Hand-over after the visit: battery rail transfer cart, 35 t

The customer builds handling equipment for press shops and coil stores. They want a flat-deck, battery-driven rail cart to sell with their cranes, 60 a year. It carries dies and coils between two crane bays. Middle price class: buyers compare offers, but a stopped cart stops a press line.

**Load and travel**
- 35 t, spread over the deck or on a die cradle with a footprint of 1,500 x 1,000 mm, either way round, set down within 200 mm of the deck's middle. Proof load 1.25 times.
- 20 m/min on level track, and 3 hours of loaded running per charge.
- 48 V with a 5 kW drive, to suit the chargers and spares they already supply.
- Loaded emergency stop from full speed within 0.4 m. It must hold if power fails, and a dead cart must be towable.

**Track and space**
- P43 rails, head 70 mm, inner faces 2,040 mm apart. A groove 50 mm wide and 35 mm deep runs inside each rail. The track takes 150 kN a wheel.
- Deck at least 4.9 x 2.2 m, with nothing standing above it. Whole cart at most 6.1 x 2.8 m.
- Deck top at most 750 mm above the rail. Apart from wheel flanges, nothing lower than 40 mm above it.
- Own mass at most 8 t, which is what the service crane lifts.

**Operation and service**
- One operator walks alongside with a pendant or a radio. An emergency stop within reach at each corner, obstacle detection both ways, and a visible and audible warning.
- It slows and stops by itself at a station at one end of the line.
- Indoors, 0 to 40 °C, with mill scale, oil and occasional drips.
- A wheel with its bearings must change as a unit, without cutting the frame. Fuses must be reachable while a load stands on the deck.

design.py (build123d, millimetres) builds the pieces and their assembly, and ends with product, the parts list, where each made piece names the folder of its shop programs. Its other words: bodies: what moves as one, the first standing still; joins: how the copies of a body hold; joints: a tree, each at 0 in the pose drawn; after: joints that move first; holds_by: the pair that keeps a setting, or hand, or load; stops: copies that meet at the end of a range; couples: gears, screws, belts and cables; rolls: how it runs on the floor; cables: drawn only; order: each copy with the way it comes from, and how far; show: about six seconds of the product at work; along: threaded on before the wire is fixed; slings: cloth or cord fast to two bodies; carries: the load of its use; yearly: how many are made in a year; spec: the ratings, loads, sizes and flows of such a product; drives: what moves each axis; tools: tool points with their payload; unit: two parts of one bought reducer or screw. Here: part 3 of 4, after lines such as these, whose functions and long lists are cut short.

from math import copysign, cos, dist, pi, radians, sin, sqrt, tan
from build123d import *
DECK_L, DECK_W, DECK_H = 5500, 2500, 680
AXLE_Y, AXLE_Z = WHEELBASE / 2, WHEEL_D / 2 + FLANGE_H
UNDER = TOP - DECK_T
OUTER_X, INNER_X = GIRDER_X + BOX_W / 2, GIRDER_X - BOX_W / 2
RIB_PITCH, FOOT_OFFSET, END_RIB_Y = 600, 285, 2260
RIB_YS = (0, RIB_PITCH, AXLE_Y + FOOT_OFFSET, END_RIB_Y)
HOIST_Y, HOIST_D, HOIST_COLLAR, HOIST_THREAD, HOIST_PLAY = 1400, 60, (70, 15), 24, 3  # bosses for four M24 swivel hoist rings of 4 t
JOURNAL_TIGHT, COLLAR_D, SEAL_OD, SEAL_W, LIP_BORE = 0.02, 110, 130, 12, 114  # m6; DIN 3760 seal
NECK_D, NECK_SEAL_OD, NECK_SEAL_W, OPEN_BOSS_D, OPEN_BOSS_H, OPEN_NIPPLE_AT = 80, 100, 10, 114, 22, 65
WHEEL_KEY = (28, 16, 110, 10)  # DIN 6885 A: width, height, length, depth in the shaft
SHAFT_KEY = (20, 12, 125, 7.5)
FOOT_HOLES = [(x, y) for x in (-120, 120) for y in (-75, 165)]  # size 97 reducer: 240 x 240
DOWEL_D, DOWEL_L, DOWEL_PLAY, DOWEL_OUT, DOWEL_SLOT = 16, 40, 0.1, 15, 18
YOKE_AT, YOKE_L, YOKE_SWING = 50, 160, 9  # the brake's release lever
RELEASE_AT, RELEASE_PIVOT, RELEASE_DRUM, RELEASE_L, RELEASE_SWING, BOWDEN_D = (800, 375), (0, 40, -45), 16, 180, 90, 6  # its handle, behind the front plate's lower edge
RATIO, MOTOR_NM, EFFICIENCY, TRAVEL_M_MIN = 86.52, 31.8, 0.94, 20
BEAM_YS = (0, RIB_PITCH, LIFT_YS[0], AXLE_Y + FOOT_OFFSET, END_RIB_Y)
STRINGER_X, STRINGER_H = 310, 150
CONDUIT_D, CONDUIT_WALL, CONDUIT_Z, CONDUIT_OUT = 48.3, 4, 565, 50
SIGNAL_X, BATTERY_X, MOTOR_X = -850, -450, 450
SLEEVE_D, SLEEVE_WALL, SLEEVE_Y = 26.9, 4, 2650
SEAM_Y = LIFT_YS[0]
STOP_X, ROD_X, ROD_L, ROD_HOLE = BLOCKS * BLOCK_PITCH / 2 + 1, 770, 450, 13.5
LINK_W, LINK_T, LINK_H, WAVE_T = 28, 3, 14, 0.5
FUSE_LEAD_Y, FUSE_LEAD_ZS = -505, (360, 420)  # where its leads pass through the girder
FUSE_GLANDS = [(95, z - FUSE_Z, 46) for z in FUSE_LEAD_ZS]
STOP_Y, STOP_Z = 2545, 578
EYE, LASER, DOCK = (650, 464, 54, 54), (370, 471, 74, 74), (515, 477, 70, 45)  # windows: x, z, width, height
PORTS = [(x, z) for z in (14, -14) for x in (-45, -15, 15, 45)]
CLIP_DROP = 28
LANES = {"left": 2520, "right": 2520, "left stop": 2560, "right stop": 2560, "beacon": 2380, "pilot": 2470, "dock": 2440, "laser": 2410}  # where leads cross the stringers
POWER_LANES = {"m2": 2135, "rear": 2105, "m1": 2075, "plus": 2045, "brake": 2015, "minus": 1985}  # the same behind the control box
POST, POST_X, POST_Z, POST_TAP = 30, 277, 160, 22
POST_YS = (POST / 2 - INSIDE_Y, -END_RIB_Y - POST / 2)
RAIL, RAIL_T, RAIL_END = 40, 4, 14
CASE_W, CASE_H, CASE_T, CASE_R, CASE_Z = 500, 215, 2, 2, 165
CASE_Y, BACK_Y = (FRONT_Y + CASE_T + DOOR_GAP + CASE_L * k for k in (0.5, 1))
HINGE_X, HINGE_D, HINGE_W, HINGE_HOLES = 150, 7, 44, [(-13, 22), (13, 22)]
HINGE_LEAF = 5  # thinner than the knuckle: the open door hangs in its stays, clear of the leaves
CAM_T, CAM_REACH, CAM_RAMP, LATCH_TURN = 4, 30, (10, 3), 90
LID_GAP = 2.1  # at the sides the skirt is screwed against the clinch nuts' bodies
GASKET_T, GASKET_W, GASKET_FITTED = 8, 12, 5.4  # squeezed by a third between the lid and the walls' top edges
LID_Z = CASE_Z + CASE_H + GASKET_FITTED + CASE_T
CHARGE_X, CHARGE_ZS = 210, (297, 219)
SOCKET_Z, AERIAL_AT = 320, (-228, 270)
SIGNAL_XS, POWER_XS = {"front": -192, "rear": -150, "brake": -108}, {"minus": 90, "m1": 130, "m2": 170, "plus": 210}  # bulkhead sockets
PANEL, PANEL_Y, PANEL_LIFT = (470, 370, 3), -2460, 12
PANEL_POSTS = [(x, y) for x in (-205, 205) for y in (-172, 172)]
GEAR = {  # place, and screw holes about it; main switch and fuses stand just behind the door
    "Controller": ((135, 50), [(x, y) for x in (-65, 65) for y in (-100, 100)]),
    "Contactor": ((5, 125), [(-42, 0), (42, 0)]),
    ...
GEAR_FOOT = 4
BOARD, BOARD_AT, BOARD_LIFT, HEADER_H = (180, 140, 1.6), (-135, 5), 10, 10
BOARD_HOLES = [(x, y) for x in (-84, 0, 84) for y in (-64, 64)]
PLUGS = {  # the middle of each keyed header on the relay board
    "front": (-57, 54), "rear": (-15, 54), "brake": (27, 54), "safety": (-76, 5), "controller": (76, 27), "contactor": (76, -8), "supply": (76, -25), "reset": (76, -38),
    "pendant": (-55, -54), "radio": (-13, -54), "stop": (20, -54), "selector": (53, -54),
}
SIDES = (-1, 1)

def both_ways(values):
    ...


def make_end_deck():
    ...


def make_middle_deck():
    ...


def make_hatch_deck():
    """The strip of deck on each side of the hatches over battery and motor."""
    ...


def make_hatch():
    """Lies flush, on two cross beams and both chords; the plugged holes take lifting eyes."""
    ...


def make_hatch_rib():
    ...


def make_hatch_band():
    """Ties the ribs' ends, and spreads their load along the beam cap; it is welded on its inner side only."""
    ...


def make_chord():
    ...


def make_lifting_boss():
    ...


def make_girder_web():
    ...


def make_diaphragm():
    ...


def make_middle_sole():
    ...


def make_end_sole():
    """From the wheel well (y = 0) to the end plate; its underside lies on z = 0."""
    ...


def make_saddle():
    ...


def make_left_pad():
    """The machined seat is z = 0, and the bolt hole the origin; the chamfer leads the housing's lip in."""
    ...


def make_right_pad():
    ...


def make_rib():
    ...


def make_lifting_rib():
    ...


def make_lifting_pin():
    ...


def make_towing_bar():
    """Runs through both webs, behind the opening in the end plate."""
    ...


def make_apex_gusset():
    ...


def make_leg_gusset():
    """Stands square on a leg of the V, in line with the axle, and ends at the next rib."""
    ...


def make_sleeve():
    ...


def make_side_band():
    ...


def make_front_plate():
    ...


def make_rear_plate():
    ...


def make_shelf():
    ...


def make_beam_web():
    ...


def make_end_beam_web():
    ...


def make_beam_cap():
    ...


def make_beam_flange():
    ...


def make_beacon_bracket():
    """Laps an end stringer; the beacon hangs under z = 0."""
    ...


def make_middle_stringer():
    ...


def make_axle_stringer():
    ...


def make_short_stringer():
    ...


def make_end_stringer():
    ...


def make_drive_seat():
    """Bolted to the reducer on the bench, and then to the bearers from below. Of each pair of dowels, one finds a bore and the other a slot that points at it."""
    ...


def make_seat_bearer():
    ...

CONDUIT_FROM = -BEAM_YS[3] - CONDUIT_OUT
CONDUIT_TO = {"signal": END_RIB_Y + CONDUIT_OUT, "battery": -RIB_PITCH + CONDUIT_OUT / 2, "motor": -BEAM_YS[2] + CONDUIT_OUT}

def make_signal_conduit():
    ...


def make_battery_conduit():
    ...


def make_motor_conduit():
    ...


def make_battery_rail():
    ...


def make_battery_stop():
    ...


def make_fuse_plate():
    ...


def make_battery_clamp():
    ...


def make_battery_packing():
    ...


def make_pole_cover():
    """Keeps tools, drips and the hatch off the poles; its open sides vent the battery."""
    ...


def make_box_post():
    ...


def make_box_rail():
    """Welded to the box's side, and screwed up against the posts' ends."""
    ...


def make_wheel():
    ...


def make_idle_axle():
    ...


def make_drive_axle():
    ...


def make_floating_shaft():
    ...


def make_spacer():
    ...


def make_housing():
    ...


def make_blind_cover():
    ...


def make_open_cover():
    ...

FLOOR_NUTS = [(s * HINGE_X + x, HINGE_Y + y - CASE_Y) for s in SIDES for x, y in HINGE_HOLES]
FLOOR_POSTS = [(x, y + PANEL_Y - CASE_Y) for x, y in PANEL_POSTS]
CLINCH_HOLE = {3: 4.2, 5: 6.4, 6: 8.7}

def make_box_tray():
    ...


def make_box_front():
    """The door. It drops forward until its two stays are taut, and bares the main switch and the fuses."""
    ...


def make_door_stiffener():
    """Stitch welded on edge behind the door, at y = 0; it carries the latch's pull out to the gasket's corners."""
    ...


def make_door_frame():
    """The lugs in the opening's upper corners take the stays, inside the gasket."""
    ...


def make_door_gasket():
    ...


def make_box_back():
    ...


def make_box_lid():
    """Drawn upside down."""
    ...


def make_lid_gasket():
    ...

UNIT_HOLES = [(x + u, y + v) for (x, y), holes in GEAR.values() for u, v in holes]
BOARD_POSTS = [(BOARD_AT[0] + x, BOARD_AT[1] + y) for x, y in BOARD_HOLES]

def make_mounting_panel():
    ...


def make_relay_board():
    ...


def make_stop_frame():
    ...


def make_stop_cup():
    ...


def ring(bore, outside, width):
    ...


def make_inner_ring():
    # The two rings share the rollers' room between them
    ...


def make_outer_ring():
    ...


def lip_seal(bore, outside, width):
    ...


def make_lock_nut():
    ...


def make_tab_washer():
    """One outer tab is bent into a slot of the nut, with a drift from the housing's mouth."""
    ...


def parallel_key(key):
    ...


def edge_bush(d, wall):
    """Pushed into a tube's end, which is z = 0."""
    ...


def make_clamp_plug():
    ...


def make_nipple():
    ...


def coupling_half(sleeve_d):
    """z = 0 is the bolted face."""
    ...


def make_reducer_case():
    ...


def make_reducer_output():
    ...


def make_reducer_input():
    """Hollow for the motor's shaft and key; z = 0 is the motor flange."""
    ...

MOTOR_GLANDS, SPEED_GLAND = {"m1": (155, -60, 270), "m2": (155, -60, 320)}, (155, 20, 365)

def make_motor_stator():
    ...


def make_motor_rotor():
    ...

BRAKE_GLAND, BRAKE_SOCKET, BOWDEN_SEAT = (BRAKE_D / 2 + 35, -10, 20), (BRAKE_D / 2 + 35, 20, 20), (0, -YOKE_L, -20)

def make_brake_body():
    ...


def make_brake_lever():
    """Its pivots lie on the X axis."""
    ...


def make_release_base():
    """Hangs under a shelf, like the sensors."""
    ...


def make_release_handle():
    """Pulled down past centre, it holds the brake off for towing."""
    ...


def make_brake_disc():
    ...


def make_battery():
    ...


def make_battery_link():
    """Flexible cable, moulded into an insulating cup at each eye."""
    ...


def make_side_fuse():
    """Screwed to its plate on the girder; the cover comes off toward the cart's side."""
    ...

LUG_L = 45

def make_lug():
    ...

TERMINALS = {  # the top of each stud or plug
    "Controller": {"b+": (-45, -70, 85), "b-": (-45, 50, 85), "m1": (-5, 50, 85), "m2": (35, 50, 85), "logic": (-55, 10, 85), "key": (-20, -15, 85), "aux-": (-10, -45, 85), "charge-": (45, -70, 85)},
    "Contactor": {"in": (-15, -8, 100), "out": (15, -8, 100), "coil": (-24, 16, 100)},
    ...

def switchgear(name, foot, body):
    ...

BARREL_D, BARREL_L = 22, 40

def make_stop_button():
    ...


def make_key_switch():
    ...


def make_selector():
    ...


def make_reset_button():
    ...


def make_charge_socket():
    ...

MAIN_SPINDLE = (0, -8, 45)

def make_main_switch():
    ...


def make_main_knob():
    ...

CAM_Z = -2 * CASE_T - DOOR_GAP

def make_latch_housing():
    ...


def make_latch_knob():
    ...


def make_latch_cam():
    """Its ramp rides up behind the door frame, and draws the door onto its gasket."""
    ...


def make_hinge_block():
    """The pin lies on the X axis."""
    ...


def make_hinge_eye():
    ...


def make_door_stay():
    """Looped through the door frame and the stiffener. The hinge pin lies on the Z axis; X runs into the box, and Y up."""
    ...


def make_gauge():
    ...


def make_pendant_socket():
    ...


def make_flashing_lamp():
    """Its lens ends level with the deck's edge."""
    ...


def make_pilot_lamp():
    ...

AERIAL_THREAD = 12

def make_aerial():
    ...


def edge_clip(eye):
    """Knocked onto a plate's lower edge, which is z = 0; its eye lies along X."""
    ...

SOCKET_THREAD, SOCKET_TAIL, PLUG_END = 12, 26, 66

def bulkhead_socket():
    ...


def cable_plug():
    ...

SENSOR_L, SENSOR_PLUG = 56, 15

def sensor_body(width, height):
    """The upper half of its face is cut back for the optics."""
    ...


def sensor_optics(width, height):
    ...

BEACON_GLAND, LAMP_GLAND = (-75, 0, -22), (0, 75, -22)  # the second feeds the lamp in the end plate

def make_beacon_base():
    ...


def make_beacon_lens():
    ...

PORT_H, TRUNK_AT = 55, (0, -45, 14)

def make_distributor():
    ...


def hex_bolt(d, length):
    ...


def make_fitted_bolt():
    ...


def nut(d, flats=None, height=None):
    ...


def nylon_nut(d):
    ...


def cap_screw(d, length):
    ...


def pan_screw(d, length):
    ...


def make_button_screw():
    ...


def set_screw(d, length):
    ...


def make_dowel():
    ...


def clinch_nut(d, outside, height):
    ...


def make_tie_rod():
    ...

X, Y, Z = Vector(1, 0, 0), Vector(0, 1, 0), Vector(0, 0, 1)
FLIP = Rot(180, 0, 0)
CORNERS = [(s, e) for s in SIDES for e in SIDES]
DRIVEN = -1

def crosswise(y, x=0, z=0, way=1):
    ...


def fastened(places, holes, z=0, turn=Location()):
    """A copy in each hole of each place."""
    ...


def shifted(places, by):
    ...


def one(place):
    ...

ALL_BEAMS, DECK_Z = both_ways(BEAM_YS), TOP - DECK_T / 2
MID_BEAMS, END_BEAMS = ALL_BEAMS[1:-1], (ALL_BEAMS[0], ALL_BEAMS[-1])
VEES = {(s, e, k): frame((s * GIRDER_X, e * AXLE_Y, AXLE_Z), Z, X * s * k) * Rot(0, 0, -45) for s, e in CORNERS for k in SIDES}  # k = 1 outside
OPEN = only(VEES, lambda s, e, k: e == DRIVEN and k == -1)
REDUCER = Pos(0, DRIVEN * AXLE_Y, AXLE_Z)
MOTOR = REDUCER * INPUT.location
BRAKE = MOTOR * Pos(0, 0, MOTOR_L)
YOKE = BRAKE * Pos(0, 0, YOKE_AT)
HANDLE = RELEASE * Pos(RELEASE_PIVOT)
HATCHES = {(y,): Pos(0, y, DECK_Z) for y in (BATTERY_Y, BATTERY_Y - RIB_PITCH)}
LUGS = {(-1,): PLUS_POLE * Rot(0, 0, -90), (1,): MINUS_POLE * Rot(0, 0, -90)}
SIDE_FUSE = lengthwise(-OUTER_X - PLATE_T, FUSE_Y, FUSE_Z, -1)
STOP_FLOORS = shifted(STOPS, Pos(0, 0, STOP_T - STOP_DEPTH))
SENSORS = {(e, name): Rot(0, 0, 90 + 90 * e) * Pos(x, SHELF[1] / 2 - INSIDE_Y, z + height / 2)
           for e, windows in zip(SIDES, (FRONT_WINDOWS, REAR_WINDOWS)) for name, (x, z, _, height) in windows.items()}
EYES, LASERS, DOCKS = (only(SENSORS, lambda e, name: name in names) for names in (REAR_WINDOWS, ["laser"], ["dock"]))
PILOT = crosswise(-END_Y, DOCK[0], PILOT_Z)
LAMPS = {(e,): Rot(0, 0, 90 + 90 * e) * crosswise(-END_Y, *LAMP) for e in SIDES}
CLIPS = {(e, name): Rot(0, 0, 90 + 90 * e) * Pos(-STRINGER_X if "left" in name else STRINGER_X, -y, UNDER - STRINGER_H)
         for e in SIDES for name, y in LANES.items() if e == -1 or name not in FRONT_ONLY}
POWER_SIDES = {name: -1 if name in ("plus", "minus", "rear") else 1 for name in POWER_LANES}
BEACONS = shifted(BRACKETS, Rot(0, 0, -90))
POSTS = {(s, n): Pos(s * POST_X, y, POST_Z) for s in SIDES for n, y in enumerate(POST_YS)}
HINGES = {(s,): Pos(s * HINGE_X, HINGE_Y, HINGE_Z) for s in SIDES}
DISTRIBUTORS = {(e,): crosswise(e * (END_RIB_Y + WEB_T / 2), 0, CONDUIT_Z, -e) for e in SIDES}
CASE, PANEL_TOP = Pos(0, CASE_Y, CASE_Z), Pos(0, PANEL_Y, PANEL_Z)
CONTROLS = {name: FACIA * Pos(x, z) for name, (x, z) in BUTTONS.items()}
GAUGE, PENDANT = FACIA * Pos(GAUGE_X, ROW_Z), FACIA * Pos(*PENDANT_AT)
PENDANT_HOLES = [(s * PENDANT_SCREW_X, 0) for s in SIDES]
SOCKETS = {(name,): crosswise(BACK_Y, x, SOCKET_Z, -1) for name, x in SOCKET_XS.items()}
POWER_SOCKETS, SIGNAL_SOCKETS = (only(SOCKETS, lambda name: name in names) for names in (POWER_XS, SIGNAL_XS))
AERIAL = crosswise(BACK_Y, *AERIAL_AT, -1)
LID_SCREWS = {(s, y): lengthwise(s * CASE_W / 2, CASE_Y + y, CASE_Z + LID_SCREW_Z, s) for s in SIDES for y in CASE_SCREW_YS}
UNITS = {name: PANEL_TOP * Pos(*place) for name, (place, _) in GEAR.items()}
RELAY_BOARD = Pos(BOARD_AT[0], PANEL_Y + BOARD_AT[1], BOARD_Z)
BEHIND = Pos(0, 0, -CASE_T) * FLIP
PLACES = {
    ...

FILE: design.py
    "Box rail": {(s,): Pos(s * CASE_W / 2, sum(POST_YS) / 2, POST_Z - RAIL_T) * Rot(0, 0, -90 * s) for s in SIDES},
    "Hinge block": HINGES,
    "Hinge eye": HINGES,
    "Hinge screw": fastened(HINGES, HINGE_HOLES, HINGE_D / 2 - HINGE_LEAF, FLIP),
    "Latch housing": one(CONTROLS["latch"]),
    "Latch knob": one(CONTROLS["latch"]),
    "Latch cam": one(CONTROLS["latch"] * Pos(0, 0, CAM_Z)),
    "Cam screw": one(CONTROLS["latch"] * Pos(0, 0, CAM_Z - CAM_T) * FLIP),
    "Box back": one(crosswise(BACK_Y - CASE_T / 2)),
    "Box lid": one(Pos(0, CASE_Y, LID_Z) * FLIP),
    "Lid gasket": one(Pos(0, CASE_Y, LID_Z - CASE_T - GASKET_T / 2)),
    "Lid nut": LID_SCREWS,
    "Lid screw": shifted(LID_SCREWS, Pos(0, 0, LID_GAP + CASE_T)),
    "Floor nut": fastened(one(CASE), FLOOR_NUTS, CASE_T),
    "Box screw": shifted(POSTS, Pos(0, 0, -RAIL_T) * FLIP),
    "Panel standoff": fastened(one(CASE), FLOOR_POSTS),
    "Mounting panel": one(PANEL_TOP * Pos(0, 0, -PANEL[2] / 2)),
    "Panel screw": fastened(one(PANEL_TOP), PANEL_POSTS),
    **{name: one(place) for name, place in UNITS.items()},
    "Unit nut": fastened(one(PANEL_TOP), UNIT_HOLES, -PANEL[2], FLIP),
    "Unit screw": fastened(one(PANEL_TOP), UNIT_HOLES, GEAR_FOOT),
    "Board standoff": fastened(one(PANEL_TOP), BOARD_POSTS, -PANEL[2]),
    "Relay board": one(RELAY_BOARD),
    "Board screw": fastened(one(RELAY_BOARD), BOARD_HOLES, BOARD[2]),
    "Main knob": one(UNITS["Main switch"] * Pos(MAIN_SPINDLE)),
    "Key switch": one(CONTROLS["key"]),
    "Selector": one(CONTROLS["selector"]),
    "Reset button": one(CONTROLS["reset"]),
    "Charge socket": {(name,): CONTROLS[name] for name in ("plus", "minus")},
    "Charge gauge": one(GAUGE),
    "Gauge nut": one(GAUGE * BEHIND),
    "Pendant socket": one(PENDANT),
    "Socket screw": fastened(one(PENDANT), PENDANT_HOLES, 4),
    "Socket nut": fastened(one(PENDANT), PENDANT_HOLES, -CASE_T, FLIP),
    "Power socket": POWER_SOCKETS,
    "Power plug": POWER_SOCKETS,
    "Signal socket": SIGNAL_SOCKETS,
    "Signal plug": SIGNAL_SOCKETS,
    "Bulkhead nut": shifted(SOCKETS, BEHIND),
    "Aerial": one(AERIAL),
    "Aerial nut": one(AERIAL * BEHIND),
}


def placed(name, piece):
    return [place * piece for place in PLACES[name].values()]


def named(name, *key):
    """The names of a piece's copies whose keys begin so."""
    return [f"{name}-{n}" for n, k in enumerate(PLACES[name], 1) if k[:len(key)] == key]


if __name__ == "__main__":
    assembly = Compound(children=[
        *placed("Chord", make_chord()),  # Chord
        *placed("Lifting boss", make_lifting_boss()),  # Lifting boss
        *placed("Girder web", make_girder_web()),  # Girder web
        *placed("Diaphragm", make_diaphragm()),  # Diaphragm
        *placed("Middle sole", make_middle_sole()),  # Middle sole
        *placed("End sole", make_end_sole()),  # End sole
        *placed("Saddle", make_saddle()),  # Saddle
        *placed("Left pad", make_left_pad()),  # Left pad
        *placed("Right pad", make_right_pad()),  # Right pad
        *placed("Sleeve", make_sleeve()),  # Sleeve
        *placed("Towing bar", make_towing_bar()),  # Towing bar
        *placed("Rib", make_rib()),  # Rib
        *placed("Lifting rib", make_lifting_rib()),  # Lifting rib
        *placed("Lifting pin", make_lifting_pin()),  # Lifting pin
        *placed("Apex gusset", make_apex_gusset()),  # Apex gusset
        *placed("Leg gusset", make_leg_gusset()),  # Leg gusset
        *placed("Beam web", make_beam_web()),  # Beam web
        *placed("End beam web", make_end_beam_web()),  # End beam web
        *placed("Beam cap", make_beam_cap()),  # Beam cap
        *placed("Beam flange", make_beam_flange()),  # Beam flange
        *placed("Middle stringer", make_middle_stringer()),  # Middle stringer
        *placed("Axle stringer", make_axle_stringer()),  # Axle stringer
        *placed("Short stringer", make_short_stringer()),  # Short stringer
        *placed("End stringer", make_end_stringer()),  # End stringer
        *placed("Seat bearer", make_seat_bearer()),  # Seat bearer
        *placed("Drive seat", make_drive_seat()),  # Drive seat
        *placed("Signal conduit", make_signal_conduit()),  # Signal conduit
        *placed("Battery conduit", make_battery_conduit()),  # Battery conduit
        *placed("Motor conduit", make_motor_conduit()),  # Motor conduit
        *placed("Battery rail", make_battery_rail()),  # Battery rail
        *placed("Battery stop", make_battery_stop()),  # Battery stop
        *placed("Fuse plate", make_fuse_plate()),  # Fuse plate
        *placed("Side band", make_side_band()),  # Side band
        *placed("Front plate", make_front_plate()),  # Front plate
        *placed("Rear plate", make_rear_plate()),  # Rear plate
        *placed("Shelf", make_shelf()),  # Shelf
        *placed("Beacon bracket", make_beacon_bracket()),  # Beacon bracket
        *placed("Box post", make_box_post()),  # Box post
        *placed("End deck", make_end_deck()),  # End deck
        *placed("Middle deck", make_middle_deck()),  # Middle deck
        *placed("Hatch deck", make_hatch_deck()),  # Hatch deck
        *placed("Hatch", make_hatch()),  # Hatch
        *placed("Hatch rib", make_hatch_rib()),  # Hatch rib
        *placed("Hatch band", make_hatch_band()),  # Hatch band
        *placed("Wheel", make_wheel()),  # Wheel
        *placed("Drive axle", make_drive_axle()),  # Drive axle
        *placed("Idle axle", make_idle_axle()),  # Idle axle
        *placed("Wheel key", parallel_key(WHEEL_KEY)),  # Wheel key
        *placed("Spacer", make_spacer()),  # Spacer
        *placed("Housing", make_housing()),  # Housing
        *placed("Housing seal", lip_seal(COLLAR_D, SEAL_OD, SEAL_W)),  # Housing seal
        *placed("Inner ring", make_inner_ring()),  # Inner ring
        *placed("Outer ring", make_outer_ring()),  # Outer ring
        *placed("Tab washer", make_tab_washer()),  # Tab washer
        *placed("Lock nut", make_lock_nut()),  # Lock nut
        *placed("Blind cover", make_blind_cover()),  # Blind cover
        *placed("Open cover", make_open_cover()),  # Open cover
        *placed("Cover seal", lip_seal(NECK_D, NECK_SEAL_OD, NECK_SEAL_W)),  # Cover seal
        *placed("Cover screw", hex_bolt(10, 25)),  # Cover screw
        *placed("Grease nipple", make_nipple()),  # Grease nipple
        *placed("Housing bolt", hex_bolt(20, 90)),  # Housing bolt
        *placed("Housing washer", ring(21, 37, 3)),  # Housing washer
        *placed("Housing nut", nylon_nut(20)),  # Housing nut
        *placed("Reducer case", make_reducer_case()),  # Reducer case
        *placed("Reducer output", make_reducer_output()),  # Reducer output
        *placed("Reducer input", make_reducer_input()),  # Reducer input
        *placed("Reducer washer", ring(25, 44, 4)),  # Reducer washer
        *placed("Reducer bolt", hex_bolt(24, 100)),  # Reducer bolt
        *placed("Reducer nut", nylon_nut(24)),  # Reducer nut
        *placed("Dowel", make_dowel()),  # Dowel
        *placed("Seat washer", ring(21, 37, 3)),  # Seat washer
        *placed("Seat bolt", hex_bolt(20, 55)),  # Seat bolt
        *placed("Motor stator", make_motor_stator()),  # Motor stator
        *placed("Motor rotor", make_motor_rotor()),  # Motor rotor
        *placed("Motor bolt", hex_bolt(12, 35)),  # Motor bolt
        *placed("Brake body", make_brake_body()),  # Brake body
        *placed("Brake disc", make_brake_disc()),  # Brake disc
        *placed("Brake lever", make_brake_lever()),  # Brake lever
        *placed("Release base", make_release_base()),  # Release base
        *placed("Release handle", make_release_handle()),  # Release handle
        *placed("Brake screw", cap_screw(8, 80)),  # Brake screw
        *placed("Floating shaft", make_floating_shaft()),  # Floating shaft
        *placed("Gear half", coupling_half(134)),  # Gear half
        *placed("Rigid half", coupling_half(112)),  # Rigid half
        *placed("Shaft key", parallel_key(SHAFT_KEY)),  # Shaft key
        *placed("Coupling bolt", make_fitted_bolt()),  # Coupling bolt
        *placed("Coupling nut", nylon_nut(12)),  # Coupling nut
        *placed("Battery packing", make_battery_packing()),  # Battery packing
        *placed("Battery", make_battery()),  # Battery
        *placed("Battery link", make_battery_link()),  # Battery link
        *placed("Battery lug", make_lug()),  # Battery lug
        *placed("Side fuse", make_side_fuse()),  # Side fuse
        *placed("Fuse screw", cap_screw(5, 12)),  # Fuse screw
        *placed("Pole washer", ring(8.4, 16, WAVE_T)),  # Pole washer
        *placed("Pole screw", hex_bolt(8, 16)),  # Pole screw
        *placed("Battery clamp", make_battery_clamp()),  # Battery clamp
        *placed("Clamp plug", make_clamp_plug()),  # Clamp plug
        *placed("Tie rod", make_tie_rod()),  # Tie rod
        *placed("Rod nut", nut(12)),  # Rod nut
        *placed("Clamp nut", nylon_nut(12)),  # Clamp nut
        *placed("Pole cover", make_pole_cover()),  # Pole cover
        *placed("Pole cover washer", ring(6.4, 18, 1.6)),  # Pole cover washer
        *placed("Pole cover screw", pan_screw(6, 12)),  # Pole cover screw
        *placed("Hatch plug", set_screw(12, 12)),  # Hatch plug
        *placed("Deck plug", set_screw(HOIST_THREAD, 20)),  # Deck plug
        *placed("Conduit bush", edge_bush(CONDUIT_D, CONDUIT_WALL)),  # Conduit bush
        *placed("Sleeve bush", edge_bush(SLEEVE_D, SLEEVE_WALL)),  # Sleeve bush
        *placed("Stop frame", make_stop_frame()),  # Stop frame
        *placed("Stop cup", make_stop_cup()),  # Stop cup
        *placed("Stop screw", pan_screw(5, 12)),  # Stop screw
        *placed("Stop button", make_stop_button()),  # Stop button
        *placed("Button nut", nut(BARREL_D, 26, 4)),  # Button nut
        *placed("Photo eye", sensor_body(50, EYE[3])),  # Photo eye
        *placed("Eye optics", sensor_optics(50, EYE[3])),  # Eye optics
        *placed("Range sensor", sensor_body(60, LASER[3])),  # Range sensor
        *placed("Range optics", sensor_optics(60, LASER[3])),  # Range optics
        *placed("Docking sensor", sensor_body(56, DOCK[3])),  # Docking sensor
        *placed("Docking optics", sensor_optics(56, DOCK[3])),  # Docking optics
        *placed("Sensor screw", cap_screw(5, 10)),  # Sensor screw
        *placed("Pilot lamp", make_pilot_lamp()),  # Pilot lamp
        *placed("Pilot nut", nut(16, 22, 5)),  # Pilot nut
        *placed("Flashing lamp", make_flashing_lamp()),  # Flashing lamp
        *placed("Beacon base", make_beacon_base()),  # Beacon base
        *placed("Beacon lens", make_beacon_lens()),  # Beacon lens
        *placed("Beacon screw", cap_screw(6, 16)),  # Beacon screw
        *placed("Cable clip", edge_clip(5)),  # Cable clip
        *placed("Power clip", edge_clip(12.5)),  # Power clip
        *placed("Distributor", make_distributor()),  # Distributor
        *placed("Distributor screw", cap_screw(5, 12)),  # Distributor screw
        *placed("Box tray", make_box_tray()),  # Box tray
        *placed("Box front", make_box_front()),  # Box front
        *placed("Door gasket", make_door_gasket()),  # Door gasket
        *placed("Door stiffener", make_door_stiffener()),  # Door stiffener
        *placed("Door stay", make_door_stay()),  # Door stay
        *placed("Door frame", make_door_frame()),  # Door frame
        *placed("Box rail", make_box_rail()),  # Box rail
        *placed("Hinge block", make_hinge_block()),  # Hinge block
        *placed("Hinge eye", make_hinge_eye()),  # Hinge eye
        *placed("Hinge screw", cap_screw(6, 16)),  # Hinge screw
        *placed("Latch housing", make_latch_housing()),  # Latch housing

        *placed("Latch knob", make_latch_knob()),  # Latch knob
        *placed("Latch cam", make_latch_cam()),  # Latch cam
        *placed("Cam screw", pan_screw(6, 12)),  # Cam screw
        *placed("Box back", make_box_back()),  # Box back
        *placed("Box lid", make_box_lid()),  # Box lid
        *placed("Lid gasket", make_lid_gasket()),  # Lid gasket
        *placed("Lid nut", clinch_nut(5, 8.7, 2)),  # Lid nut
        *placed("Lid screw", pan_screw(5, 8)),  # Lid screw
        *placed("Floor nut", clinch_nut(6, 11, 4)),  # Floor nut
        *placed("Box screw", make_button_screw()),  # Box screw
        *placed("Panel standoff", ring(6, CLINCH_HOLE[6], PANEL_LIFT)),  # Panel standoff
        *placed("Mounting panel", make_mounting_panel()),  # Mounting panel
        *placed("Panel screw", cap_screw(6, 12)),  # Panel screw
        *placed("Controller", switchgear("Controller", (150, 220), (140, 180, 70))),  # Controller
        *placed("Contactor", switchgear("Contactor", (100, 50), (66, 50, 85))),  # Contactor
        *placed("Fuse holder", switchgear("Fuse holder", (136, 40), (100, 36, 30))),  # Fuse holder
        *placed("Converter", switchgear("Converter", (74, 140), (70, 108, 38))),  # Converter
        *placed("Receiver", switchgear("Receiver", (132, 64), (100, 60, 45))),  # Receiver
        *placed("Safety relay", switchgear("Safety relay", (136, 46), (100, 45, 90))),  # Safety relay
        *placed("Unit nut", clinch_nut(5, 8.7, 2)),  # Unit nut
        *placed("Unit screw", cap_screw(5, 10)),  # Unit screw
        *placed("Board standoff", ring(3, CLINCH_HOLE[3], BOARD_LIFT)),  # Board standoff
        *placed("Relay board", make_relay_board()),  # Relay board
        *placed("Board screw", pan_screw(3, 6)),  # Board screw
        *placed("Main switch", make_main_switch()),  # Main switch
        *placed("Main knob", make_main_knob()),  # Main knob
        *placed("Key switch", make_key_switch()),  # Key switch
        *placed("Selector", make_selector()),  # Selector
        *placed("Reset button", make_reset_button()),  # Reset button
        *placed("Charge socket", make_charge_socket()),  # Charge socket
        *placed("Charge gauge", make_gauge()),  # Charge gauge
        *placed("Gauge nut", ring(52, 64, 8)),  # Gauge nut
        *placed("Pendant socket", make_pendant_socket()),  # Pendant socket
        *placed("Socket screw", pan_screw(4, 12)),  # Socket screw
        *placed("Socket nut", nut(4)),  # Socket nut
        *placed("Power socket", bulkhead_socket()),  # Power socket
        *placed("Power plug", cable_plug()),  # Power plug
        *placed("Signal socket", bulkhead_socket()),  # Signal socket
        *placed("Signal plug", cable_plug()),  # Signal plug
        *placed("Bulkhead nut", nut(20, 26, 5)),  # Bulkhead nut
        *placed("Aerial", make_aerial()),  # Aerial
        *placed("Aerial nut", nut(12, 17, 4)),  # Aerial nut
    ])


# ======== Joins
def pairs(first, second, how="weld"):
    return [[a, b, how] for a in first for b in second]


def each(first, second, how):
    return [[a, b, how] for a, b in zip(first, second)]


def beam_part(part, y):
    return named("End beam web" if part == "web" and y in END_BEAMS else f"Beam {part}", y)


def pads(*key):
    return named("Left pad", *key) + named("Right pad", *key)


STRINGERS = ("Middle stringer", "Axle stringer", "Short stringer", "End stringer")
CONDUITS = {"Signal conduit": CONDUIT_TO["signal"], "Battery conduit": CONDUIT_TO["battery"], "Motor conduit": CONDUIT_TO["motor"]}
SHEETS = {(-DECK_L / 2, -SEAM_Y): named("End deck", -1), (0, SEAM_Y): named("Middle deck"), (SEAM_Y, DECK_L / 2): named("End deck", 1)}
DECKS = sum(SHEETS.values(), [])
END_PLATES = dict(zip(SIDES, (named("Front plate"), named("Rear plate"))))


def decks_at(y):
    return [deck for (start, end), (deck,) in SHEETS.items() if start <= y <= end]


# The frame has MAG fillet welds; the deck sheets are butt welded, and stitch welded to the grid from below. The control box and the stop cups are TIG welded.
# The soles meet the saddles and the end plates edge to edge, in open vees that are filled with weld; they are listed by their seams to the webs
# The pads are finished loose and go in after all other welding, bolted to one jig that stands for the four wheelsets; gaps behind them are packed with shim steel.
# Screws in tapped steel and iron go in with thread locker.
joins = pairs(DECKS[:2], named("Hatch deck")) + pairs(DECKS[1:2], DECKS[2:]) + pairs(DECKS, named("Chord") + named("Side band"))
for s in SIDES:
    webs, outer, inner = named("Girder web", s), named("Girder web", s, 1), named("Girder web", s, -1)
    ribs = named("Rib", s) + named("Lifting rib", s) + named("Apex gusset", s)
    joins += pairs(webs, sum((named(piece, s) for piece in ("Chord", "Diaphragm", "Middle sole", "End sole", "Sleeve", "Towing bar")), []))
    joins += pairs(named("Diaphragm", s) + sum(END_PLATES.values(), []), named("Chord", s))
    joins += pairs(named("Middle sole", s), named("Lifting rib", s))
    for y in both_ways(RIB_YS):  # the deck goes on last, and only bears on the ribs
        joins += pairs(named("Rib", s, y), named("Middle sole", s) if abs(y) < AXLE_Y else named("End sole", s, y // abs(y)))
    joins += pairs(outer, ribs + named("Leg gusset", s)) + pairs(named("Side band", s), ribs + sum(END_PLATES.values(), []))
    joins += pairs(webs, sum(END_PLATES.values(), [])) + pairs(named("Chord", s), named("Beam cap"))
    joins += pairs(inner, sum((beam_part(part, y) for y in ALL_BEAMS for part in ("web", "flange")), []))
    joins += pairs(named("Middle sole", s), named("Battery rail")) + pairs(named("Battery stop", s), named("Battery rail"))
    joins += each(named("Box post", s), END_PLATES[-1] + beam_part("flange", -END_RIB_Y), "weld") + pairs(named("Hatch deck", s), named("Chord", s) + named("Side band", s))
    joins += pairs(named("Lifting boss", s), named("Chord", s)) + pairs(named("Seat bearer", s), named("Dowel", "seat", s), "press")
    for e in SIDES:
        joins += pairs(named("Lifting pin", s, e), named("Lifting rib", s, e)) + pairs(named("Saddle", s, e, 1), named("Leg gusset", s, e) + named("Apex gusset", s, e))
        joins += pairs(named("Stop cup", s, e), named("Stop frame", s, e)) + pairs(named("End stringer", s, e * END_RIB_Y), END_PLATES[e])
        for k in SIDES:
            joins += pairs(named("Saddle", s, e, k), named("Girder web", s, k) + pads(s, e, k))
for y in ALL_BEAMS:
    joins += pairs(beam_part("web", y), named("Beam cap", y) + beam_part("flange", y)) + pairs(named("Beam cap", y), decks_at(y))
    joins += pairs(beam_part("web", y), [copy for piece in STRINGERS for key in PLACES[piece] if y in key[1:] for copy in named(piece, *key)])
    joins += pairs(beam_part("web", y), [copy for piece, to in CONDUITS.items() if CONDUIT_FROM < y < to for copy in named(piece)])
for piece in STRINGERS:
    joins += [join for key in PLACES[piece] for join in pairs(named(piece, *key), decks_at(sum(key[1:]) / len(key[1:])))]
for e in SIDES:
    joins += pairs(END_PLATES[e], named("Shelf", e) + named("End deck", e)) + pairs(named("End stringer", -e, e * END_RIB_Y), named("Beacon bracket", e))
joins += pairs(named("Seat bearer"), beam_part("web", -BEAM_YS[2]) + beam_part("web", -BEAM_YS[3])) + pairs(named("Reducer case"), named("Dowel", "foot"), "press")
for y, in HATCHES:
    ledges = named("Beam cap", y - RIB_PITCH / 2) + named("Beam cap", y + RIB_PITCH / 2) + named("Chord")
    joins += pairs(named("Hatch", y) + named("Hatch band", y), named("Hatch rib", y)) + pairs(named("Hatch", y), named("Hatch band", y))
    joins += pairs(named("Hatch", y), ledges, "rests")
joins += pairs(named("Girder web", -1, 1), named("Fuse plate"))
joins += pairs(named("Battery rail"), named("Battery packing"), "glue")  # bedded in polyurethane mastic
joins += pairs(named("Box tray"), named("Door frame") + named("Box back") + named("Box rail")) + pairs(named("Box front"), named("Hinge eye") + named("Door stiffener"))
joins += pairs(named("Door stay"), named("Door frame") + named("Door stiffener"), "tie")
joins += each(named("Box lid") + named("Box front"), named("Lid gasket") + named("Door gasket"), "glue")
joins += pairs(named("Box tray"), named("Lid nut") + named("Floor nut") + named("Panel standoff"), "press")
joins += pairs(named("Mounting panel"), named("Board standoff") + named("Unit nut"), "press") + pairs(named("Main switch"), named("Main knob"), "press")
for e, name in CLIPS:
    joins += pairs(named("End stringer", e if "left" in name else -e, e * END_RIB_Y), named("Cable clip", e, name), "clamp")
for name, s in POWER_SIDES.items():
    joins += pairs(named("Short stringer", s, -END_RIB_Y), named("Power clip", name), "clamp")
# Plugs and bushes hold by ribs that stand 0.5 proud, and lip seals by 0.3 of rubber; all are drawn as squeezed
joins += pairs(named("Battery clamp"), named("Clamp plug"), "press")
for name in CONDUIT_TO:
    joins += pairs(named(f"{name.title()} conduit"), named("Conduit bush", name), "press")
joins += each(named("Housing"), named("Housing seal"), "press") + each(named("Open cover"), named("Cover seal"), "press")
for s, e in CORNERS:
    joins += pairs(named("Drive axle", s, e) + named("Idle axle", s, e), named("Wheel", s, e) + named("Inner ring", s, e), "press")
    joins += pairs(named("Sleeve", s, e), named("Sleeve bush", s, e), "press")
for z in FUSE_LEAD_ZS:
    joins += pairs(named("Sleeve", -1, "fuse", z), named("Sleeve bush", -1, "fuse", z), "press")
for s in SIDES:
    joins += each(named("Gear half", s), named("Reducer output") + named("Drive axle", s), "press") + pairs(named("Floating shaft", s), named("Rigid half", s), "press")


# ======== Order of assembly
def put(copies, way, travel):
    return {"put": copies, "from": list(way), "travel": travel}


def group(name, first, steps, way, travel):
    return [{"group": name, "steps": [{"put": first}, *steps]}, put(["@" + name], way, travel)]


def along(name, travel, *key, way=1):
    """The copies go in along their own Z, those that lie parallel in one step."""
    steps = {}
    for n, (k, place) in enumerate(PLACES[name].items(), 1):
        if k[:len(key)] == key:
            steps.setdefault(tuple(round(v * way, 4) + 0 for v in place.z_axis.direction), []).append(f"{name}-{n}")
    return [put(copies, direction, travel) for direction, copies in steps.items()]


def singly(steps):
    return [{**step, "put": [copy]} for step in steps for copy in step["put"]]


def reached(steps, *moves):
    """The copies are first brought in from outside, by these moves in reverse."""
    return [{"put": step["put"], "path": [[round(v * step["travel"], 2) for v in step["from"]], *map(list, moves)]} for step in singly(steps)]


def girder(s):
    steps = [put(named("Lifting boss", s), -Z, 50), put(named("Girder web", s, -1), -Z, 100), put(named("Diaphragm", s), X * s, 300), put(named("Girder web", s, 1), X * s, 100),
             put(named("Saddle", s), -Z, 350), put(named("Middle sole", s) + named("End sole", s), -Z, 300), put(named("Sleeve", s) + named("Towing bar", s), X * s, 300),
             put(named("Leg gusset", s) + named("Apex gusset", s), X * s, 100), put(named("Rib", s) + named("Lifting rib", s), X * s, 100),
             *[put(named("Lifting pin", s, e), -Y * e, 150) for e in SIDES]]
    return group(f"girder {s}", named("Chord", s), steps, X, 500)


def cross_beam(y):
    return group(f"beam {y}", beam_part("web", y), [put(named("Beam cap", y), Z, 50), put(beam_part("flange", y), -Z, 50)], X, 2000)


def wheelset(s, e):
    steps = [put(named("Wheel key", s, e), Z, 40), put(named("Wheel", s, e), X * s, 250)]
    for k in SIDES:
        key, out = (s, e, k), X * s * k
        steps += group(f"housing {key}", named("Housing", *key), [put(named("Housing seal", *key), out, 100)], out, 250)
        if k > 0:
            steps += [put(named("Spacer", s, e), out, 120)]  # through the seal, from its back
        steps += [put(named("Inner ring", *key) + named("Outer ring", *key), out, 250), put(named("Tab washer", *key), out, 250), put(named("Lock nut", *key), out, 250)]
        if key in OPEN:
            steps += group(f"cover {key}", named("Open cover", *key), [put(named("Cover seal", *key), out, 30)], out, 250)
        else:
            steps += [put(named("Blind cover", *key), out, 50)]
        steps += [put(named("Grease nipple", *key), out, 20), put(named("Cover screw", *key), out, 40)]
    if e == DRIVEN:
        steps += [put(named("Shaft key", s, 1, 0), Z, 30), put(named("Gear half", s, 1), -X * s, 160)]
    return group(f"wheelset {s} {e}", named("Drive axle", s, e) + named("Idle axle", s, e), steps, -Z, 500)


def drive_unit():
    brake = named("Brake body") + named("Brake disc") + named("Brake lever")
    motor = group("motor", named("Motor stator") + named("Motor rotor"), [put(brake, Y, 60), *along("Brake screw", 90)], Y, 100)
    hubs = [step for s in SIDES for step in (put(named("Shaft key", s, 0, 0), Z, 30), put(named("Gear half", s, 0), X * s, 160))]
    reducer = named("Reducer case") + named("Reducer output") + named("Reducer input")
    seat = [put(named("Dowel", "foot"), Z, 30), put(named("Drive seat"), Z, 40), *along("Reducer washer", 10), *along("Reducer bolt", 110),
            *[step for n, (x, _) in enumerate(FOOT_HOLES) for step in reached(along("Reducer nut", 42, n), X * copysign(160, x))]]
    unit = group("drive unit", reducer, [*seat, *hubs, *motor, *along("Motor bolt", 45)], -Z, 500)
    return [put(named("Dowel", "seat"), -Z, 40), *unit, *along("Seat washer", 10), *along("Seat bolt", 65)]


def floating_shaft(s):
    steps = [step for n, way in enumerate(SIDES) for step in (put(named("Shaft key", s, n, 1), Z, 30), put(named("Rigid half", s, n), X * s * way, 160))]
    return group(f"shaft {s}", named("Floating shaft", s), steps, -Z, 250)


def side_stop(s, e):
    steps = [put(named("Stop cup", s, e), -X * s, 20), put(named("Stop button", s, e), X * s, 90), put(named("Button nut", s, e), -X * s, 50)]
    return group(f"stop {s} {e}", named("Stop frame", s, e), steps, X * s, 90)


def door():
    outside = sum((named(name) for name in ("Key switch", "Selector", "Reset button", "Charge socket", "Charge gauge", "Pendant socket")), named("Stop button", "box"))
    steps = [put(named("Door stiffener"), Y, 20), *[put(named("Hinge block", s) + named("Hinge eye", s), Y, 20) for s in SIDES], put(named("Door gasket"), Y, 20), put(outside, -Y, 60),
             put(named("Latch housing") + named("Latch knob"), -Y, 30), *singly(along("Button nut", 45, "box")), *along("Gauge nut", 50), *along("Socket screw", 20), *along("Socket nut", 15)]
    return group("door", named("Box front"), steps, -Y, 80) + [*along("Hinge screw", 25), put(named("Latch cam"), Y, 20), *along("Cam screw", 20), {"put": named("Door stay"), "in_place": "tied"}]


def control_box():
    """Wired and tried on the bench, lifted in from below on a pallet truck, and plugged in."""
    shell = [put(named("Door frame"), -Y, 20), put(named("Box back"), Y, 20), *[put(named("Box rail", s), X * s, 20) for s in SIDES],
             *along("Lid nut", 10), *along("Floor nut", 10), *along("Panel standoff", 20, way=-1)]
    panel = [*along("Board standoff", 20, way=-1), *along("Unit nut", 10), put([copy for name in GEAR for copy in named(name)], Z, 30), *along("Unit screw", 20),
             put(named("Main knob"), Z, 30), put(named("Relay board"), Z, 20), *along("Board screw", 15)]
    back = [*along("Power socket", 35), *along("Signal socket", 35), *along("Bulkhead nut", 30), *along("Aerial", 20), *along("Aerial nut", 15)]
    lid = group("lid", named("Box lid"), [put(named("Lid gasket"), -Z, 40)], Z, 40) + along("Lid screw", 20)
    steps = [*shell, *group("panel", named("Mounting panel"), panel, Z, 250), *along("Panel screw", 20), *door(), *back, *lid]
    return group("control box", named("Box tray"), steps, -Z, 300) + along("Box screw", 30) + along("Power plug", 30) + along("Signal plug", 30)


def sensor_unit(body, optics, key):
    """The range sensor goes round the beacon's bracket."""
    copies = named(body, *key) + named(optics, *key)
    return {"put": copies, "path": [[0, 0, -70], [130, 0, 0], [0, 0, -250]]} if key in LASERS else put(copies, -Z, 250)


def hatch(y):
    steps = [put(named("Hatch rib", y), -Z, 20), put(named("Hatch band", y), -Z, 100), put(named("Hatch plug", y), Z, 20)]
    return group(f"hatch {y}", named("Hatch", y), steps, Z, 150)


order = [
    *girder(-1), *[step for y in ALL_BEAMS for step in cross_beam(y)],
    *[put(sum((named(piece, s) for piece in STRINGERS), []), X, 1400) for s in SIDES],
    *[put(named("Seat bearer", s), X, 1400) for s in SIDES], put(named("Battery rail"), X, 2000), *girder(1), put(named("Battery stop"), Z, 600),
    put(sum((named(piece) for piece in CONDUITS), []), -Y, 4500),
    *[put(named("Side band", s), X * s, 50) for s in SIDES], *[put(END_PLATES[e], Y * e, 50) for e in SIDES],
    put(named("Fuse plate"), -X, 100), put(named("Shelf"), -Z, 300), put(named("Beacon bracket"), -Z, 300), put(named("Box post"), -Z, 300),
    *[put([sheet], Z, 50) for sheet in DECKS + named("Hatch deck")], put(pads(), -Z, 300),
    *[step for s, e in CORNERS for step in wheelset(s, e)], *along("Housing bolt", 100),
    *[step for s, e, k in VEES for piece in ("Housing washer", "Housing nut") for step in reached(along(piece, 40, s, e, k), X * s * k * 130, -Z * 300)],
    *drive_unit(), *[step for s in SIDES for step in floating_shaft(s)],
    *[step for key, place in PLACES["Coupling bolt"].items() for step in reached(along("Coupling bolt", 60, *key), Y * copysign(100, (place.position - REDUCER.position).Y), -Z * 400)],
    *singly(along("Coupling nut", 25)),
    *reached(along("Conduit bush", 80), -Z * 450), *[step for s, e, k in VEES for step in reached(along("Sleeve bush", 20, s, e, k), -Z * 200, X * s * k * 100, -Z * 300)],
    *reached(along("Sleeve bush", 80, -1, "fuse"), -Z * 300), put(named("Side fuse"), -X, 80), *along("Fuse screw", 20),
    *[step for s, e in CORNERS for step in side_stop(s, e)], *along("Stop screw", 20),
    *[sensor_unit(body, optics, key) for body, optics in (("Photo eye", "Eye optics"), ("Range sensor", "Range optics"), ("Docking sensor", "Docking optics")) for key in PLACES[body]],
    *[step for e, name in SENSORS for step in along("Sensor screw", 20, e, name)], put(named("Pilot lamp"), -Y, 50), *along("Pilot nut", 35),
    *[put(named("Flashing lamp", e), Y * e, 60) for e in SIDES], *[step for e in SIDES for step in reached(along("Button nut", 45, "lamp", e), -Y * e * 55, -Z * 450)],
    put(named("Release base") + named("Release handle"), -Z, 100), *along("Sensor screw", 20, -1, "release"),
    *[put(named("Beacon base", e) + named("Beacon lens", e), -Z, 100) for e in SIDES], *along("Beacon screw", 25),
    put(named("Cable clip") + named("Power clip"), -Z, 300), *along("Distributor", 100), *reached(along("Distributor screw", 100), -Z * 450), *control_box(),
    put(named("Tie rod"), Z, 600), *[put(named("Rod nut", s, n), Z * way, travel) for s in SIDES for n, way, travel in ((0, -1, 30), (1, 1, 400))],
    put(named("Battery packing"), Z, 600), put(named("Battery"), Z, 600), *group("clamp", named("Battery clamp"), along("Clamp plug", 20), Z, 250), put(named("Clamp nut"), Z, 40),
    put(named("Battery link"), Z, 250), put(named("Battery lug"), Z, 250), *along("Pole washer", 20), *along("Pole screw", 30),
    put(named("Pole cover"), Z, 200), *along("Pole cover washer", 10), *along("Pole cover screw", 20), *[step for y, in HATCHES for step in hatch(y)], *along("Deck plug", 30),
]


# ======== Cables
def cable(d, finish, *points, radius=None, ends=("frame", "frame")):
    """Straight runs between the points, with bends of a little over three diameters' radius; ends names the bodies that it starts and ends on."""
    points = [Vector(p) for p in points]
    ways = [(b - a).normalized() for a, b in zip(points, points[1:])]
    through = [(points[0], ways[0])]
    for corner, before, after in zip(points[1:], ways, ways[1:]):
        reach = (radius or 3.25 * d) * tan(radians(before.get_angle(after)) / 2)
        through += [(corner - before * reach, before), (corner + after * reach, after)]
    through.append((points[-1], ways[-1]))
    bodies = [ends[0], *[ends[0] if ends[0] == ends[1] else "frame"] * (len(through) - 2), ends[1]]
    return {"d": d, "finish": finish + " rubber", "through": [[body, [round(v, 1) for v in p], [round(v, 3) for v in way]] for body, (p, way) in zip(bodies, through)]}


def spot(place, point=(0, 0, 0)):
    return (place * Pos(point)).position


def stud(unit, name):
    return spot(UNITS[unit], TERMINALS[unit][name])


def plug(name):
    return spot(RELAY_BOARD, (*PLUGS[name], BOARD[2] + HEADER_H))


def tail(name, x=0):
    return spot(CONTROLS[name], (x, 0, -BARREL_L))


def level(point, z):
    return Vector(point.X, point.Y, z)


def arch(start, end, z):
    return [start, level(start, z), level(end, z), end]


LOOP_YS, LOOP_Z = (-2664, -2616), 192


def from_door(d, finish, start, end, z, shift=0):
    """Hangs in a loop behind the door, with the slack to let it right down."""
    near, far = (Vector(start.X + shift, y, LOOP_Z) for y in LOOP_YS)
    return cable(d, finish, start, (start.X, near.Y, start.Z), near, far, level(far, z), level(end, z), end, ends=("door", "frame"))


def to_socket(d, finish, start, name):
    return cable(d, finish, start, level(start, SOCKET_Z), spot(SOCKETS[name,], (0, 0, -SOCKET_TAIL)))


def plug_end(name):
    return spot(SOCKETS[name,], (0, 0, PLUG_END))


def to_conduit(name, x, z):
    """From its plug straight back to its lane, aslant up to its clip, and on into the conduit."""
    start, lane, s, eye_z = plug_end(name), -POWER_LANES[name], POWER_SIDES[name], UNDER - STRINGER_H - CLIP_DROP
    return [start, (start.X, lane, start.Z), *[(s * (STRINGER_X + k), lane, eye_z) for k in (-40, 30)], (x, lane, z)]


def end_leads(e):
    """From one end's distributor to its stops, sensors and beacon; laid out for the front, and turned round for the rear."""
    turn, run_z = Rot(0, 0, 90 + 90 * e), UNDER - STRINGER_H - CLIP_DROP

    def branch(port, lane, *rest):
        start = spot(DISTRIBUTORS[-1,], (*PORTS[port], PORT_H))
        return cable(4.5, "black", *[spot(turn, p) for p in (start, (start.X, lane, start.Z), (start.X, lane, run_z), *rest)])

    def to_rear_of(port, name, end):
        lane = -LANES[name]
        return branch(port, lane, (end.X - copysign(40, end.X), lane, run_z), (end.X, lane, end.Z), end)

    def sensor(name):
        return spot(SENSORS[-1, name], (0, SENSOR_L / 2 + SENSOR_PLUG, -20))

    leads = [to_rear_of(1, "left", sensor("left")), to_rear_of(2, "right", sensor("right"))]
    for s, port, lane in zip(SIDES, (0, 3), (-LANES["left stop"], -LANES["right stop"])):
        end, x = spot(STOP_FLOORS[s, -1], (0, 0, 12 - BARREL_L)) - Y * (BARREL_D / 2 - 2), s * (INNER_X - 80)
        leads.append(branch(port, lane, (x, lane, run_z), (x, lane, STOP_Z), (x, -SLEEVE_Y, STOP_Z), (end.X, -SLEEVE_Y, STOP_Z), end))
    end, lane = spot(BEACONS[-1,], BEACON_GLAND), -LANES["beacon"]
    leads.append(branch(7, lane, (STRINGER_X + 30, lane, run_z), end + Y * 40, end))
    start, lamp = spot(BEACONS[-1,], LAMP_GLAND), spot(LAMPS[-1,], (0, 0, -BARREL_L))
    leads.append(cable(4.5, "black", *[spot(turn, p) for p in (start, (lamp.X, start.Y, start.Z), (lamp.X, start.Y, lamp.Z), lamp)]))
    if e == -1:
        leads += [to_rear_of(4, "pilot", spot(PILOT, (0, 0, -35))), to_rear_of(5, "dock", sensor("dock")), to_rear_of(6, "laser", sensor("laser"))]
    return leads


def trunk_end(e):
    end = spot(DISTRIBUTORS[e,], TRUNK_AT)
    return [(-100, end.Y, end.Z - 40), end - Z * 40, end]


def minus_lead():
    end, x = spot(LUGS[1,], (LUG_L, 0, 6.5)), BATTERY_X + 7
    return cable(12, "black", *to_conduit("minus", x, CONDUIT_Z), (x, end.Y - 45, CONDUIT_Z), end - Y * 45, end)


def plus_leads():
    """Out through the girder to the battery's fuse, double insulated, and from there back to the conduit."""
    pole, x, y = spot(LUGS[-1,], (LUG_L, 0, 6.5)), BATTERY_X - 7, FUSE_LEAD_Y
    ends = [spot(SIDE_FUSE, gland) for gland in FUSE_GLANDS]
    out, back = [[(80 - INNER_X, y, end.Z), (end.X, y, end.Z), end] for end in ends]
    return [cable(14, "red", pole, (pole.X, y, pole.Z), *out),
            cable(12, "red", *to_conduit("plus", x, CONDUIT_Z), (x, y, CONDUIT_Z), (pole.X, y, CONDUIT_Z), *back)]


def motor_lead(name, s):
    end, x, z = spot(MOTOR, MOTOR_GLANDS[name]), MOTOR_X + 7 * s, CONDUIT_Z + 6
    return cable(12, "orange", *to_conduit(name, x, z), (x, end.Y - 40, z), end + Z * 100, end)


def release_cable():
    """Lies in the cross beams' spare conduit holes."""
    start, seat, x, z = spot(HANDLE, (-RELEASE_DRUM, 0, 8)), spot(BRAKE, BOWDEN_SEAT), -SIGNAL_X, CONDUIT_Z - (CONDUIT_D - BOWDEN_D) / 2 + 0.5
    route = [level(start, z), (x, -END_RIB_Y - 100, z), (x, 110 - BEAM_YS[2], z), seat - Y * 280, spot(YOKE, (0, -YOKE_L, -4))]
    return cable(BOWDEN_D, "black", start, *route, radius=80, ends=("release handle", "brake lever"))


BRAKE_END, SPEED_ENDS, TRUNK_Z = spot(BRAKE, BRAKE_GLAND), (spot(MOTOR, SPEED_GLAND), spot(BRAKE, BRAKE_SOCKET)), CONDUIT_Z - 85
# 48 V, 120 A (limited to 185 A), 35 mm2: battery > 175 A side fuse > main switch > 150 A fuse > contactor > controller > motor; the return goes from the controller's B- bar to the battery.
# 48 V, 50 A, 10 mm2: charge sockets > 60 A fuse and B- bar.
# 48 V, 3 A, 1.5 mm2: 10 A fuse > key > converter and the controller's key input, which precharges its capacitors; the charge gauge lies across the converter's input.
# 24 V, 4 A, 1.5 mm2: converter > relay board (5 A fuse) > safety relay, radio receiver, speed sensor, and by the two trunks the sensors, pilot lamp and beacons.
# Stop chain, two pulsed channels: box stop > charge socket's contacts > front trunk (two stops) > rear trunk (two stops) > pendant > radio > safety relay.
# A short between the channels, or from one to 24 V, trips it. Its monitored reset runs through the reset button and the contactor's mirror contact.
# The safety relay's three contacts feed the contactor's coil, feed the brake and enable the controller; the controller switches the returns of coil and brake.
# Travel: selector > pendant or radio > that end's sensors > K2 or K3, which lock each other out > controller's logic plug.
# Speed: 0 to 10 V from pendant or radio > selector > controller; the range sensor calls creep speed. Set to pendant, the selector also bridges the radio's stop.
# The controller closes the contactor once it is precharged, lifts the brake once the motor gives torque, ramps at 0.1 m/s2 (0.2 to stop),
# and sets the brake when the motor's speed sensor reads standstill, or at any fault. K1 starts the beacons, and through them the flashing lamps, while the brake is fed.
# The brake's own switch keeps the controller from driving while the release handle is down.
# Power leads end in crimped lugs and keyed plugs. Each signal cable has several cores, the return among them, and ends in a keyed plug. All are drawn as one line to the stud or header
cables = [
    *plus_leads(),
    minus_lead(),
    motor_lead("m1", -1),
    motor_lead("m2", 1),
    to_socket(12, "red", stud("Main switch", "in"), "plus"),
    to_socket(12, "black", stud("Controller", "b-"), "minus"),
    *[to_socket(12, "orange", stud("Controller", name), name) for name in MOTOR_GLANDS],
    *[to_socket(8, "grey", plug(name), name) for name in SIGNAL_XS],
    cable(12, "red", *arch(stud("Main switch", "out"), stud("Fuse holder", "in"), 282)),
    cable(12, "red", *arch(stud("Fuse holder", "out"), stud("Contactor", "in"), 322)),
    cable(12, "red", *arch(stud("Contactor", "out"), stud("Controller", "b+"), 322)),
    cable(3, "black", *arch(stud("Converter", "in-"), stud("Controller", "aux-"), 345)),
    cable(3, "red", *arch(stud("Converter", "key"), stud("Controller", "key"), 290)),
    cable(5, "grey", *arch(stud("Converter", "out"), plug("supply"), 250)),
    cable(7, "grey", *arch(stud("Receiver", "lead"), plug("radio"), 265)),
    cable(8, "grey", *arch(plug("safety"), stud("Safety relay", "lead"), 342)),
    cable(3, "black", stud("Receiver", "aerial"), level(stud("Receiver", "aerial"), AERIAL_AT[1]), (AERIAL_AT[0], -2540, AERIAL_AT[1]), spot(AERIAL, (0, 0, -AERIAL_THREAD))),
    cable(5, "grey", *arch(plug("contactor"), stud("Contactor", "coil"), 300)),
    cable(7, "grey", *arch(plug("controller"), stud("Controller", "logic"), 290)),
    from_door(7, "red", tail("plus"), stud("Fuse holder", "charge+"), 335, shift=-24),
    cable(7, "black", tail("minus"), tail("minus") + Y * 24, (CHARGE_X + 24, LOOP_YS[0], 360), level(stud("Controller", "charge-"), 360), stud("Controller", "charge-"), ends=("door", "frame")),
    from_door(3, "red", tail("key", -4), stud("Fuse holder", "control"), 304),
    from_door(3, "red", tail("key", 4), stud("Converter", "in+"), 292),
    from_door(4, "grey", spot(GAUGE, (0, 0, -45)), stud("Converter", "gauge"), 275),
    from_door(5, "grey", tail("stop"), plug("stop"), 340),
    from_door(7, "grey", tail("selector"), plug("selector"), 352),
    from_door(4, "grey", tail("reset"), plug("reset"), 366, shift=-45),
    cable(7, "grey", *[spot(PENDANT, (0, 0, -z)) for z in (18, 60)], level(spot(PENDANT, (0, 0, -60)), 310), level(plug("pendant"), 310), plug("pendant"), ends=("door", "frame")),
    cable(4, "grey", tail("stop", 6), tail("stop", 6) + Y * 14, (30, -2674, CHARGE_ZS[0]), tail("plus", -6.5) + Y * 14, tail("plus", -6.5), ends=("door", "door")),
    cable(8, "black", *to_conduit("brake", MOTOR_X, CONDUIT_Z - 11), (MOTOR_X, -1120, CONDUIT_Z - 11), (MOTOR_X, -1060, 380), BRAKE_END + X * 110, BRAKE_END),
    cable(4.5, "black", SPEED_ENDS[0], (SPEED_ENDS[0].X, *list(SPEED_ENDS[1])[1:]), SPEED_ENDS[1]),
    release_cable(),
    cable(10, "grey", plug_end("front"), *[(SIGNAL_XS["front"], y, z) for y, z in ((-2150, SOCKET_Z), (-2150, 412), (-2390, 412), (-2390, TRUNK_Z))], *trunk_end(-1)),
    cable(10, "grey", *to_conduit("rear", SIGNAL_X, CONDUIT_Z), (SIGNAL_X, 2410, CONDUIT_Z), (SIGNAL_X, 2410, TRUNK_Z), (-200, 2410, TRUNK_Z), *trunk_end(1)),
    *end_leads(-1), *end_leads(1),
]


# ======== The product
def made(names, material, finish):
    return {name: {"folder": name.lower().replace(" ", "_"), "material": material, "finish": finish} for name in names}


def bought(what, finish, grams, *threads, material="steel"):
    return {"bought": what, "finish": finish, "material": material, "grams": grams, **({"threads": list(threads)} if threads else {})}


def thread(male, d, pitch, z0, z1, at=(0, 0)):
    return {"male": male, "d": d, "pitch": pitch, "from": [*at, z0], "to": [*at, z1]}


def turning(s, e):
    return sum((named(piece, s, e) for piece in ("Wheel", "Drive axle", "Idle axle", "Wheel key", "Spacer", "Inner ring", "Tab washer", "Lock nut")), [])


YELLOW, GREY, BLUE, GEAR_BLUE, DARK = "#f7bc00 paint", "#454b52 paint", "#1c86e8 paint", "#27496b paint", "#26292a paint"
LIFTING = ["Lifting pin", "Lifting boss", "Towing bar"]
FRAME_PIECES = [name for name in list(PLACES)[:list(PLACES).index("Wheel")] if name not in LIFTING]
ON_DOOR = ("Box front", "Door stiffener", "Door gasket", "Hinge eye", "Latch housing", "Key switch", "Selector", "Reset button", "Charge socket", "Charge gauge", "Gauge nut", "Pendant socket", "Socket screw", "Socket nut")
BEARING, REDUCER_NAME = "spherical roller bearing 22218, 90 x 160 x 40", f"helical-bevel reducer size 97, ratio {RATIO}, 4300 N m, double output shaft"
MOTOR_NAME = "DC traction motor 48 V 5 kW 1500 rpm, IEC B5 flange, with speed sensor"
BRAKE_NAME = "spring-applied disc brake 24 V 50 W, size 14, set to 40 N m, with release lever and release switch"
RELEASE_NAME, HINGE_NAME, LATCH_NAME = "over-centre hand lever for a Bowden cable, 25 mm of pull", "weld-on block hinge with a 4 mm pin", "quarter-turn latch 22 mm with knob"
POWER_NAME, SIGNAL_NAME = "keyed single-pole bulkhead connector 48 V 200 A, M20", "keyed 12-pole bulkhead connector 24 V 8 A, M20"
EYE_NAME, RANGE_NAME, DOCK_NAME = "photoelectric obstacle sensor 24 V 1 W", "laser range sensor 24 V 2 W", "infrared docking sensor 24 V 1 W"
BEACON_NAME, BARREL = "guarded LED beacon with sounder 24 V 5 W, with a second gland to loop on", thread(True, BARREL_D, 1, 0, -18)
STANDARD = {
    "Cover screw": "ISO4017 M10x25", "Housing bolt": "ISO4017 M20x90", "Housing washer": "ISO7089 M20", "Housing nut": "ISO7040 M20",
    "Reducer bolt": "ISO4017 M24x100", "Reducer washer": "ISO7089 M24", "Reducer nut": "ISO7040 M24",
    "Seat bolt": "ISO4017 M20x55", "Seat washer": "ISO7089 M20", "Dowel": f"ISO2338 {DOWEL_D}x{DOWEL_L}", "Deck plug": "ISO4026 M24x20", "Hatch plug": "ISO4026 M12x12",
    "Pole cover screw": "ISO7045 M6x12", "Cam screw": "ISO7045 M6x12", "Hinge screw": "ISO4762 M6x16",
    "Pole washer": "DIN137 M8", "Fuse screw": "ISO4762 M5x12", "Clamp nut": "ISO7040 M12", "Unit nut": "CLINCH M5",
    "Motor bolt": "ISO4017 M12x35", "Brake screw": "ISO4762 M8x80", "Coupling nut": "ISO7040 M12", "Pole screw": "ISO4017 M8x16",
    "Tie rod": f"ROD M12x{ROD_L}", "Rod nut": "ISO4032 M12", "Stop screw": "ISO7045 M5x12", "Sensor screw": "ISO4762 M5x10", "Beacon screw": "ISO4762 M6x16",
    "Distributor screw": "ISO4762 M5x12", "Lid nut": "CLINCH M5", "Lid screw": "ISO7045 M5x8", "Floor nut": "CLINCH M6", "Box screw": "ISO7380 M8x20",
    "Panel standoff": f"STANDOFF M6x{PANEL_LIFT}", "Panel screw": "ISO4762 M6x12", "Unit screw": "ISO4762 M5x10", "Board standoff": f"STANDOFF M3x{BOARD_LIFT}",
    "Board screw": "ISO7045 M3x6", "Socket screw": "ISO7045 M4x12", "Socket nut": "ISO4032 M4",
}
PAYLOAD_KG = 35000

product = {
    "name": "Battery rail transfer cart, 35 t",
    "yearly": 60,
    "pieces": {
        **made(FRAME_PIECES, "mild steel S235", YELLOW),
        **made(LIFTING, "structural steel S355", YELLOW),
        **made(["Wheel"], "alloy steel 42CrMo4", "#3a4128 paint"),
        **made(["Drive axle", "Idle axle"], "alloy steel 42CrMo4", "blackened steel"),
        **made(["Floating shaft", "Spacer"], "steel C45", "blackened steel"),
        **made(["Housing"], "ductile iron", DARK),
        **made(["Blind cover", "Open cover"], "cast iron", DARK),
        **made(["Battery clamp"], "mild steel S235", DARK),
        **made(["Battery packing"], "plywood", "plywood"),
        **made(["Pole cover"], "PP", "light grey plastic"),
        **made(["Stop frame", "Stop cup"], "steel DC01", BLUE),
        **made(["Box tray", "Box front", "Door stiffener", "Door frame", "Box back", "Box lid"], "steel DC01", GREY),
        **made(["Box rail"], "mild steel S235", GREY),
        **made(["Lid gasket", "Door gasket"], "foam", "black foam"),
        **made(["Mounting panel"], "galvanised steel DX51D", "zinc steel"),
        **made(["Relay board"], "FR4", "green plastic"),
        **{name: {"bought": size} for name, size in STANDARD.items()},
        **{name: {"bought": STANDARD[name], "finish": YELLOW} for name in ("Housing washer", "Housing nut", "Deck plug", "Hatch plug")},  # touched in with the frame's paint
